Subject: Fixed vacuum capacitor for our 13.56 MHz matching boxes

Hello,

We build matching boxes for plasma tools. Each new box needs one fixed vacuum capacitor between the coil and the output bar. The space is small, and we can't accept the losses of a solid dielectric. We expect to take 6,000 a year.

The coils are already wound for 300 pF, and we can trim out an error of 10 % either way. The part must carry 45 A rms continuously at 13.56 MHz and withstand a test at 4.5 kV peak. The box holds clean, still air at 25 °C, and no outside surface of the part may pass 140 °C. Please keep at least 20 mm of creepage over the outside between the two poles.

The space is 50 mm in diameter and 35 mm between the contact faces. The part may weigh 180 g at most, because the output bar carries it by one end. A copper strap goes on the other end. Both connections lie flat on the end faces, each held by one M5 screw on the axis. Our screws reach 6 mm into the part and are tightened to 1 N m. While the straps are being fitted, an end may be pushed along the axis with 150 N. There is no service apart from wiping the outside; a failed part is replaced whole.

We are aiming for a price of 160 euros each at this volume, tooling included.

We understand that you have vacuum furnaces, welding, a machine shop, presses and plating in house. We also understand that you buy ceramics, glass, castings, forgings, wire parts and filler metals from the usual trade suppliers. Use whichever of these suits the job.

Please send us a proposal with your calculated values, and say plainly which points still need testing.

Regards,
Purchasing and RF engineering

---

**What 300 pF in this space means**

At 13.56 MHz, 300 pF has a reactance of 1/(2π·13.56e6·300e-12) = 39 ohms. At 45 A that is 1.76 kV rms, or 2.5 kV peak. I rate the part a step higher, at 50 A and 3 kV peak, and test it at 5 kV.

Vacuum stores little, so I need a large area across a small gap. I set myself a limit of 20 kV/mm between smooth copper faces at the test voltage, which means no gap may fall below 0.25 mm. Centring errors will take about 0.1 mm, so 0.3 mm nominal is too small: it could close to 0.2 mm, or 25 kV/mm. I choose 0.4 mm, which gives 12.5 kV/mm when centred.

A more forgiving 0.8 mm gap doesn't fit. In a 50 by 35 mm body with similar ends, cylinders from 5 to 37 mm in diameter give about 230 pF, or 245 pF with strays. The customer needs at least 270 pF.

**Cylinders or discs**

Interleaved flat discs would also give the area. They need about 285·0.4/0.00885 = 12,900 mm², or 19 gaps with 30 mm discs. But two finished stacks of discs can't be slid into each other along the axis, and thin discs must stay flat after a furnace has softened them. Concentric cylinders are stiff, and two complete halves mesh along the axis.

I use twelve copper cups, six on each pole, with outside diameters from 17.0 to 30.2 mm in steps of 1.2 mm. The wall is 0.2 mm. Current at this frequency runs in a skin of about 0.018 mm, so a thicker wall carries no more. The cups weigh about 35 g together; a 0.4 mm wall would add at least as much again and take the part from 153 g to about 188 g, over the limit.

The eleven gaps in parallel, each 2π·ε0·L/ln(b/a), give 285 pF at an overlap of 15.9 mm. I allow 15 pF for tips and ceramic, 300 pF in all. The closest cup tip stands 1.8 mm from the opposite foot.

**The envelope**

The poles are held apart by an alumina tube, 43 mm outside, 35 mm bore and 21 mm long. From one braze fillet to the other, the outside surface measures 20.2 + 2·(0.6 + 0.57) = 22.5 mm. With a 5 mm cap and a 0.05 mm joint at each end, the length is 31.1 mm.

Copper shrinks about 0.88 % more than alumina between 780 °C and room temperature, or 0.34 mm across a 38.5 mm cap. A heavy copper end would put that strain into the ceramic. I therefore draw the caps from 0.8 mm sheet and braze the rim edge-on, so that the soft rim yields.

That sheet is too weak for the flat end. As a clamped disc under air pressure alone it sees 0.75·0.1·18.45²/0.8² = 40 MPa, and annealed copper can yield from about 35 MPa. So the terminal post gets a 35.2 mm flange, at least 1.15 mm thick, brazed to the inside of the cap. It stiffens the end, seals the centre hole and carries the cups.

**Keeping 0.4 mm all round**

One option is a ceramic pin between the two posts. A copper socket on a 6 mm pin grows 0.05 mm looser in the furnace, just when the position is being frozen, and the pin is a second solid between the poles.

I turn the expansion to use instead. Six lugs on each flange enter the tube's ground bore. Cold, they measure 34.68 mm in 35 mm, with 0.32 mm of play. At 780 °C the bore is 35.21 mm and the lugs 35.19 mm, so about 0.02 mm is left as the seals freeze. Notches 3 mm wide between the lugs let gas past.

Nested cup feet would add up their errors. Each cup therefore has a flat foot on its own seat and is centred by the step inside it, with 0.03 mm of play. With all play taken one way, two neighbours are off by 2·0.015 + 2·0.01 = 0.05 mm. At the limits of the fits it is about 0.1 mm, which leaves 0.3 mm and about 17 kV/mm.

**Terminals**

The M5 hole is tapped blind into the post. Beyond the drill point 1.5 mm of copper remains, so the thread never meets the vacuum. The post's end lies 0.2 mm under the cap's face, so the strap bears on the cap.

A torque of 1 N m pulls with about 1/(0.2·0.005) = 1,000 N. Over 5.4 mm of engaged thread, with three quarters of the cylinder in shear, that is 1,000/(π·5·5.4·0.75) = 16 MPa. Soft copper yields at about 20 MPa in shear.

**Making it for the price**

Both ends use the same cap and the same post, 12,000 of each a year. The caps are drawn, with an inside corner radius of twice the sheet. The 72,000 cups a year are deep-drawn too; turning 0.2 mm walls one by one wouldn't meet the price. Their foot hole is pierced in the last tool, and the tips are rounded and polished.

The post is cold-headed. Turned from 36 mm bar, 12 mm long, it would take 109 g of copper for a 28 g piece; heading needs about 38 g. The seal face and thread are then turned, and the seats and lugs milled in one set-up, because their concentricity sets the gaps.

The tube is pressed and fired alumina. Firing doesn't hold the bore closely enough for the pilot, so the bore and ends are ground. The ends are metallised for brazing and the outside is glazed for wiping.

An exhaust tube would take up space at an end and tie each part to a pump. I close the bodies in the vacuum furnace, many at once. The bought rim rings are wavy and hold a slit open until they melt. Eight 1 mm holes in every cup foot vent the inner gaps.

**Two brazes, in order**

1. Lay a foil ring in a cap and stand the post on it. Add the cups, largest first, with a wire ring on each foot. Build the other half likewise.
2. Braze both halves at 870 °C with Ag58Cu32Pd10, cap down, with a weight on the tips.
3. Put a rim ring on the lower half, then the tube, then the second ring. Lower the upper half in a guide that holds both caps in line.
4. Pump down, bake and seal at 800 °C with Ag72Cu28. It melts at 780 °C, 44 K below the first filler's melting range.
5. Silver plate the outside metal, condition with rising voltage and measure.

**Check against the brief**

- Capacitance 300 pF ± 10 %: met by calculation, 300 pF. The gaps alone give 285 pF, and worst centring about 309 pF.
- 45 A continuous, surface under 140 °C: to be tested. I estimate 4 milliohms, so 50²·0.004 = 10 W, and I rate the surface at 125 °C.
- 4.5 kV peak: to be tested. The gaps have margin at 5 kV, but I estimate 26 kV/mm at the rounded cup tips, above my own limit for smooth faces. Conditioning and polish matter there. If the tips still break down, the gap must widen and the cups lengthen into the 3.9 mm of length still free.
- Creepage 20 mm: met, 22.5 mm.
- 50 by 35 mm: met, 43 by 31.1 mm.
- 180 g: met, 153 g.
- M5 screw, 6 mm reach, 1 N m: the reach is met; the thread holds the torque by calculation, with a modest margin, but the strap must also bridge the cap's 8 mm hole, so the joint is to be tested. The 1.5 N m that I set as the upper limit for this soft thread gives 24 MPa by the same sum, which is past yield. Before release, the limit noted in the model must drop to 1.2 N m, or 16·1.2 = 19 MPa, and that needs a test too.
- 150 N push: to be tested. I estimate no more than 26 MPa in the ends under this push plus air pressure.
- Price: not costed. Drawn cups and caps, headed posts, common ends and batch sealing serve it; the tools for twelve cup sizes count against it.

Two weak spots remain. The lug size rests on handbook expansion figures and must be confirmed on the first furnace lot with the actual alumina. At the limits of the fits, ovality and lean of the cups have only 0.05 mm left before 20 kV/mm, so both must be measured on brazed halves before release. The strap opposite the busbar must also be flexible, so that the seals carry no bending.

design.py (build123d, millimetres) builds the pieces and their assembly, and ends with product, the parts list, where each made piece names the folder of its shop programs. Its other words: bodies: what moves as one, the first standing still; joins: how the copies of a body hold; order: each copy with the way it comes from, and how far; stands: false if it is held, hung or bolted down; mounted: what a wall, door or bench holds; part_of: the larger machine; yearly: how many are made in a year; spec: the ratings, loads, sizes and flows of such a product; fills: oil, gas, sand, potting or vacuum in a vessel, not drawn.

FILE: design.py
"""Fixed vacuum capacitor, 300 pF, 5 kV test: two sets of copper cups mesh inside an alumina tube."""
from math import log, pi, radians, tan

from build123d import *


# Insulator
TUBE_D = 43
TUBE_L = 21
TUBE_BORE = 35  # H6, ground right through: it centres both halves
TUBE_CHAMFER = 0.4

# End caps
CAP_D = 38.5
CAP_H = 5
CAP_R = 2.4
CAP_T = 0.8  # thin, so that the rim yields to the ceramic
CAP_HOLE = 8
RELIEF = 0.4  # on the hole's inner edge and the foil's bore, to clear the post's turned corner

# Braze preforms, drawn as they freeze
FOIL = 0.05
BRAZE_PLAY = 0.03  # on the diameter
SEAL_D, SEAL_H, SEAL_R = 41, 0.7, 1.6
SEAL_BORE = 36
ROOT_WIRE = 0.3  # fills the joint under a foot and leaves a fillet of its own size

# Electrodes, counted outward from 0; even ones hang from the upper cap
CUPS = 12
FIRST_CUP_D = 16.8  # mean diameter
CUP_T = 0.2
CUP_R = 0.8
TIP_R = 0.09  # on both edges, so that no corner emits
GAP = 0.4  # 12.5 kV/mm at the test voltage
OVERLAP = 15.9  # 285 pF in the gaps
VENTS, VENT_D = 8, 1  # in each foot, for pumping the inner gaps
VENT_OUT = 1.8  # from the foot's hole, beyond the edge of its seat

# Terminal posts: each electrode stands on a seat of its own and is centred by the step inside it
SPIGOT_D = CAP_HOLE - BRAZE_PLAY
SINK = 0.2  # the spigot ends under the cap's face, so the strap bears on the cap
FLANGE_D, FLANGE_CHAMFER = 35.2, 0.8  # seals on the cap and stiffens it against the air's pressure
FIRST_FOOT_HOLE = 10
FLOOR_Z, STEP = 2, 0.6  # the floor lies one step under the last seat, clear of that foot and its vents
POST_L = 12  # from the cap's face
POST_R = 0.8  # eases the field at the tip
THREAD_D, THREAD_PITCH, THREAD_L = 5, 0.8, 6  # ISO 261 M5 for the strap's screw, 1.5 N m at most
TAP_L = THREAD_L + 2 * THREAD_PITCH  # full thread and the tap's lead
CORE_D = THREAD_D - THREAD_PITCH
CORE_L = 9
DRILL_POINT = CORE_D / 2 / tan(radians(118 / 2))
COUNTERSINK_D = 5.8

# Lugs on each flange's rim pilot in the insulator, which is then the only solid between the poles.
# Copper outgrows alumina by 0.30 here: the cold play of 0.32 has closed to 0.02 when the seals freeze.
COPPER_GROWTH, ALUMINA_GROWTH = 1.0148, 1.006  # from 20 to 780 C
HOT_PLAY = 0.02
PILOT_D = round((TUBE_BORE * ALUMINA_GROWTH - HOT_PLAY) / COPPER_GROWTH, 2)
LUGS, LUG_T, LUG_R = 6, 1.2, 0.5
RIM_Z, LUG_Z = 4, 7.5  # foot and tip of the lugs
NOTCH = 3  # between the lugs, for pumping

SEATS = CUPS // 2
TUBE_Z = CAP_H + FOIL
LENGTH = TUBE_L + 2 * TUBE_Z
FLANGE_Z = CAP_T + FOIL
LAND_D = FLANGE_D - 2 * FLANGE_CHAMFER
RIM_BORE = PILOT_D - 2 * LUG_T
TIP_Z = (LENGTH + OVERLAP) / 2


def electrode_d(n):
    """Outside diameter of an electrode."""
    return FIRST_CUP_D + CUP_T + 2 * n * (CUP_T + GAP)


def foot_hole(seat):
    """The hole in the foot of the electrode on a seat; seats are counted outward from 0."""
    return FIRST_FOOT_HOLE + 4 * seat * (CUP_T + GAP)


def vent_r(seat):
    return foot_hole(seat) / 2 + VENT_OUT


def step_d(seat):
    return foot_hole(seat) - BRAZE_PLAY


def seat_z(seat):
    """From its own end face to a seat."""
    return FLOOR_Z + (SEATS - seat) * STEP


def cup(d, height, wall, corner, hole):
    """A drawn cup with a pierced floor, open toward +z."""
    with BuildPart() as part:
        with BuildSketch():
            Circle(d / 2)
        extrude(amount=height)
        fillet(part.edges().sort_by(Axis.Z)[0], corner)
        offset(amount=-wall, openings=part.faces().sort_by(Axis.Z)[-1])
        Hole(hole / 2)
    return part.part


def make_insulator(stock=0):
    """Stock is what the bore and each end have before grinding."""
    with BuildPart() as part:
        with BuildSketch(Plane.XY.offset(-stock)):
            Circle(TUBE_D / 2)
            Circle(TUBE_BORE / 2 - stock, mode=Mode.SUBTRACT)
        extrude(amount=TUBE_L + 2 * stock)
        chamfer(part.edges().filter_by(GeomType.CIRCLE).group_by(SortBy.RADIUS)[-1], TUBE_CHAMFER + stock)
        chamfer(part.edges().filter_by(GeomType.CIRCLE).group_by(SortBy.RADIUS)[0], TUBE_CHAMFER + 2 * stock)
    return part.part


def make_end_cap():
    with BuildPart() as part:
        add(cup(CAP_D, CAP_H, CAP_T, CAP_R, CAP_HOLE))
        with Locations((0, 0, CAP_T)):
            CounterSinkHole(CAP_HOLE / 2, (CAP_HOLE + RELIEF) / 2, CAP_T, 90)
    return part.part


def make_electrode(n):
    """A cup whose floor is pierced out to a flat foot, which is brazed to its own seat."""
    with BuildPart() as part:
        add(cup(electrode_d(n), TIP_Z - seat_z(n // 2), CUP_T, CUP_R, foot_hole(n // 2)))
        fillet(part.edges().group_by(Axis.Z)[-1], TIP_R)
        with PolarLocations(vent_r(n // 2), VENTS):
            Hole(VENT_D / 2)
    return part.part


def make_terminal_post():
    with BuildPart() as part:
        # Flange with its raised rim
        with BuildSketch(Plane.XY.offset(FLANGE_Z)):
            Circle(FLANGE_D / 2)
        extrude(amount=RIM_Z - FLANGE_Z)
        chamfer(part.edges().sort_by(Axis.Z)[0], FLANGE_CHAMFER)
        with BuildSketch(Plane.XY.offset(RIM_Z)):
            Circle(PILOT_D / 2)
        extrude(amount=LUG_Z - RIM_Z)
        with BuildSketch(Plane.XY.offset(FLOOR_Z)):
            Circle(RIM_BORE / 2)
        extrude(amount=LUG_Z, mode=Mode.SUBTRACT)
        fillet(part.edges().group_by(Axis.Z)[-1], LUG_R)
        # Notches part the rim into lugs
        with BuildSketch(Plane.XY.offset(RIM_Z)), PolarLocations(PILOT_D / 2, LUGS):
            Rectangle(4 * LUG_T, NOTCH)
        extrude(amount=LUG_Z, mode=Mode.SUBTRACT)
        # Steps and stem
        for seat in range(SEATS + 1):
            with BuildSketch(Plane.XY.offset(FLOOR_Z)):
                Circle(step_d(seat) / 2)
            extrude(amount=(seat_z(seat - 1) if seat else POST_L) - FLOOR_Z)
        fillet(part.edges().sort_by(Axis.Z)[-1], POST_R)
        with BuildSketch(Plane.XY.offset(SINK)):
            Circle(SPIGOT_D / 2)
        extrude(amount=FLANGE_Z - SINK)
        # Terminal thread, blind so that the vacuum stays sealed
        with Locations(Pos(Z=SINK) * Rot(X=180)):
            CounterSinkHole(THREAD_D / 2, COUNTERSINK_D / 2, TAP_L, 90)
            Hole(CORE_D / 2, CORE_L)
        with Locations((0, 0, SINK + CORE_L + DRILL_POINT / 2)):
            Cone(CORE_D / 2, 0, DRILL_POINT, mode=Mode.SUBTRACT)
    return part.part


def make_rim_braze_ring():
    """Lies on the ceramic at z = 0, with a fillet on each side of the cap's rim."""
    outer, inner = CAP_D / 2, CAP_D / 2 - CAP_T
    with BuildPart() as part:
        with BuildSketch(Plane.XZ):
            with BuildLine():
                Polyline((SEAL_BORE / 2, FOIL), (SEAL_BORE / 2, 0), (SEAL_D / 2, 0), (SEAL_D / 2, FOIL))
                RadiusArc((SEAL_D / 2, FOIL), (outer, SEAL_H), SEAL_R)
                Polyline((outer, SEAL_H), (outer, FOIL), (inner, FOIL), (inner, SEAL_H))
                RadiusArc((inner, SEAL_H), (SEAL_BORE / 2, FOIL), SEAL_R / 2)
            make_face()
        revolve()
    return part.part


def make_root_braze_ring(seat):
    """The fillet between an electrode's foot and its step."""
    r = step_d(seat) / 2
    with BuildPart() as part:
        with BuildSketch(Plane.XZ):
            Polygon((r, 0), (r + ROOT_WIRE, 0), (r, ROOT_WIRE), align=None)
        revolve()
    return part.part


def make_post_braze_ring():
    with BuildPart() as part:
        with BuildSketch():
            Circle(LAND_D / 2)
            Circle((CAP_HOLE + RELIEF) / 2, mode=Mode.SUBTRACT)
        extrude(amount=FOIL)
    return part.part


if __name__ == "__main__":
    cap, post = make_end_cap(), make_terminal_post()
    rim_ring, post_ring = make_rim_braze_ring(), make_post_braze_ring()
    root_rings = [Pos(Z=seat_z(seat) + CUP_T) * make_root_braze_ring(seat) for seat in range(SEATS)]
    electrodes = [Pos(Z=seat_z(n // 2)) * make_electrode(n) for n in range(CUPS)]
    lower, upper = ends = Location(), Location((0, 0, LENGTH), (180, 0, 0))
    assembly = Compound(children=[
        Pos(Z=TUBE_Z) * make_insulator(),  # Insulator-1
        *[end * cap for end in ends],  # End cap
        *[end * post for end in ends],  # Terminal post
        *[end * Location((0, 0, TUBE_Z), (180, 0, 0)) * rim_ring for end in ends],  # Rim braze ring
        *[end * Pos(Z=CAP_T) * post_ring for end in ends],  # Post braze ring
        *[end * root_rings[0] for end in ends],  # Root braze ring A
        *[end * root_rings[1] for end in ends],  # Root braze ring B
        *[end * root_rings[2] for end in ends],  # Root braze ring C
        *[end * root_rings[3] for end in ends],  # Root braze ring D
        *[end * root_rings[4] for end in ends],  # Root braze ring E
        *[end * root_rings[5] for end in ends],  # Root braze ring F
        upper * electrodes[0],  # Upper electrode A-1
        lower * electrodes[1],  # Lower electrode A-1
        upper * electrodes[2],  # Upper electrode B-1
        lower * electrodes[3],  # Lower electrode B-1
        upper * electrodes[4],  # Upper electrode C-1
        lower * electrodes[5],  # Lower electrode C-1
        upper * electrodes[6],  # Upper electrode D-1
        lower * electrodes[7],  # Lower electrode D-1
        upper * electrodes[8],  # Upper electrode E-1
        lower * electrodes[9],  # Lower electrode E-1
        upper * electrodes[10],  # Upper electrode F-1
        lower * electrodes[11],  # Lower electrode F-1
    ])

SIZES = "ABCDEF"
ELECTRODES = [f"{side} electrode {size}" for size in SIZES for side in ("Upper", "Lower")]
EPSILON_0 = 0.008854  # pF/mm
STRAY = 15  # pF, at the tips and through the ceramic
PICOFARADS = STRAY + sum(2 * pi * EPSILON_0 * OVERLAP / log(1 + 2 * GAP / electrode_d(n)) for n in range(CUPS - 1))

# The halves are brazed at 870 C and stay solid while the rims are sealed at 800 C
FIRST_FILLER = "silver braze Ag58Cu32Pd10"  # AWS A5.8 BVAg-31, melts from 824 to 852 C
SEAL_FILLER = "silver braze Ag72Cu28"  # AWS A5.8 BVAg-8, melts at 780 C


def half(side, copy):
    """The copies of one half in the order in which they are laid, and the pairs that are brazed."""
    cap, foil, post = (f"{name}-{copy}" for name in ("End cap", "Post braze ring", "Terminal post"))
    copies, pairs = [cap, foil, post], [(cap, foil), (foil, post)]
    for size in reversed(SIZES):
        electrode, ring = f"{side} electrode {size}-1", f"Root braze ring {size}-{copy}"
        copies += [electrode, ring]
        pairs += [(post, electrode), (electrode, ring), (ring, post)]
    return copies, pairs


def stacked(copies, way):
    """The first copy lies in the fixture; the others follow along the axis."""
    return [{"put": copies[:1]}, *[{"put": [copy], "from": [0, 0, way], "travel": LENGTH} for copy in copies[1:]]]


LOWER_HALF, LOWER_BRAZES = half("Lower", 1)
UPPER_HALF, UPPER_BRAZES = half("Upper", 2)
ENVELOPE = ["End cap-1", "Rim braze ring-1", "Insulator-1", "Rim braze ring-2", "End cap-2"]

product = {
    "name": "Fixed vacuum capacitor",
    "yearly": 6000,
    "pieces": {
        "Insulator": {"folder": "insulator", "material": "ceramic Al2O3", "finish": "#f4f8fa glaze"},
        "End cap": {"folder": "end_cap", "material": "copper OFHC", "finish": "silver", "inside": "copper"},
        "Terminal post": {"folder": "terminal_post", "material": "copper OFHC", "finish": "silver",  # only the spigot's end is plated
                          "threads": [{"male": False, "d": THREAD_D, "pitch": THREAD_PITCH, "from": [0, 0, SINK], "to": [0, 0, SINK + TAP_L]}]},
        # Its lip centres it on the cap's rim; its waves, 0.3 high, let the body be pumped out until they melt
        "Rim braze ring": {"bought": f"braze preform BVAg-8, wavy lipped ring {SEAL_D} x {SEAL_BORE} x 0.15",
                           "material": SEAL_FILLER, "finish": "dark grey silver", "grams": 0.6},
        "Post braze ring": {"bought": f"braze preform BVAg-31, foil ring {LAND_D:g} x {CAP_HOLE + RELIEF:g} x {FOIL}",
                            "material": FIRST_FILLER, "finish": "silver", "grams": 0.4},
        **{f"Root braze ring {size}": {"bought": f"braze preform BVAg-31, wire ring {foot_hole(seat):g} x {ROOT_WIRE}",
                                       "material": FIRST_FILLER, "finish": "silver"} for seat, size in enumerate(SIZES)},
        **{name: {"folder": name.lower().replace(" ", "_"), "material": "copper OFHC", "finish": "copper"} for name in ELECTRODES},
    },
    "bodies": {"capacitor": ["Insulator-1"]},
    "joins": [[a, b, "braze"] for a, b in (*LOWER_BRAZES, *UPPER_BRAZES, *zip(ENVELOPE, ENVELOPE[1:]))],
    "order": [
        # Each half is brazed cap down, with a weight on the tips that keeps every foot on its seat
        {"group": "lower half", "steps": stacked(LOWER_HALF, 1)},
        {"group": "upper half", "steps": stacked(UPPER_HALF, -1)},
        # The upper half is turned over and meshed in a guide that holds both caps in line; the rims seal in a second run
        *stacked(["@lower half", *ENVELOPE[1:-1], "@upper half"], 1),
    ],
    "fills": [{"in": "Insulator-1", "of": "vacuum", "litres": 0.02}],
    "part_of": "RF matching network",
    "stands": False, "mounted": ["Terminal post-1", "End cap-1"],  # screwed to a busbar; the other end takes a flexible strap
    "spec": {
        "size": [TUBE_D, TUBE_D, LENGTH],
        "mates": [["Terminal post-1", "M5", [0, 0, 0], [0, 0, -1]], ["Terminal post-2", "M5", [0, 0, LENGTH], [0, 0, 1]]],
        "vacuum": [*LOWER_HALF, *UPPER_HALF, *ENVELOPE[1:-1]],
        "mbar": 1e-6, "grams": 153,
        "range_c": [25, 125],  # from the rated ambient to the hottest surface allowed
        "loads": [{"on": "End cap-2", "newtons": 118, "way": [0, 0, -1]}],  # the air's pressure, alike on both caps
        "picofarads": round(PICOFARADS), "working_kv": 3, "test_kv": 5, "amps": 50, "mhz": 13.56,  # volts peak, amps rms
    },
}
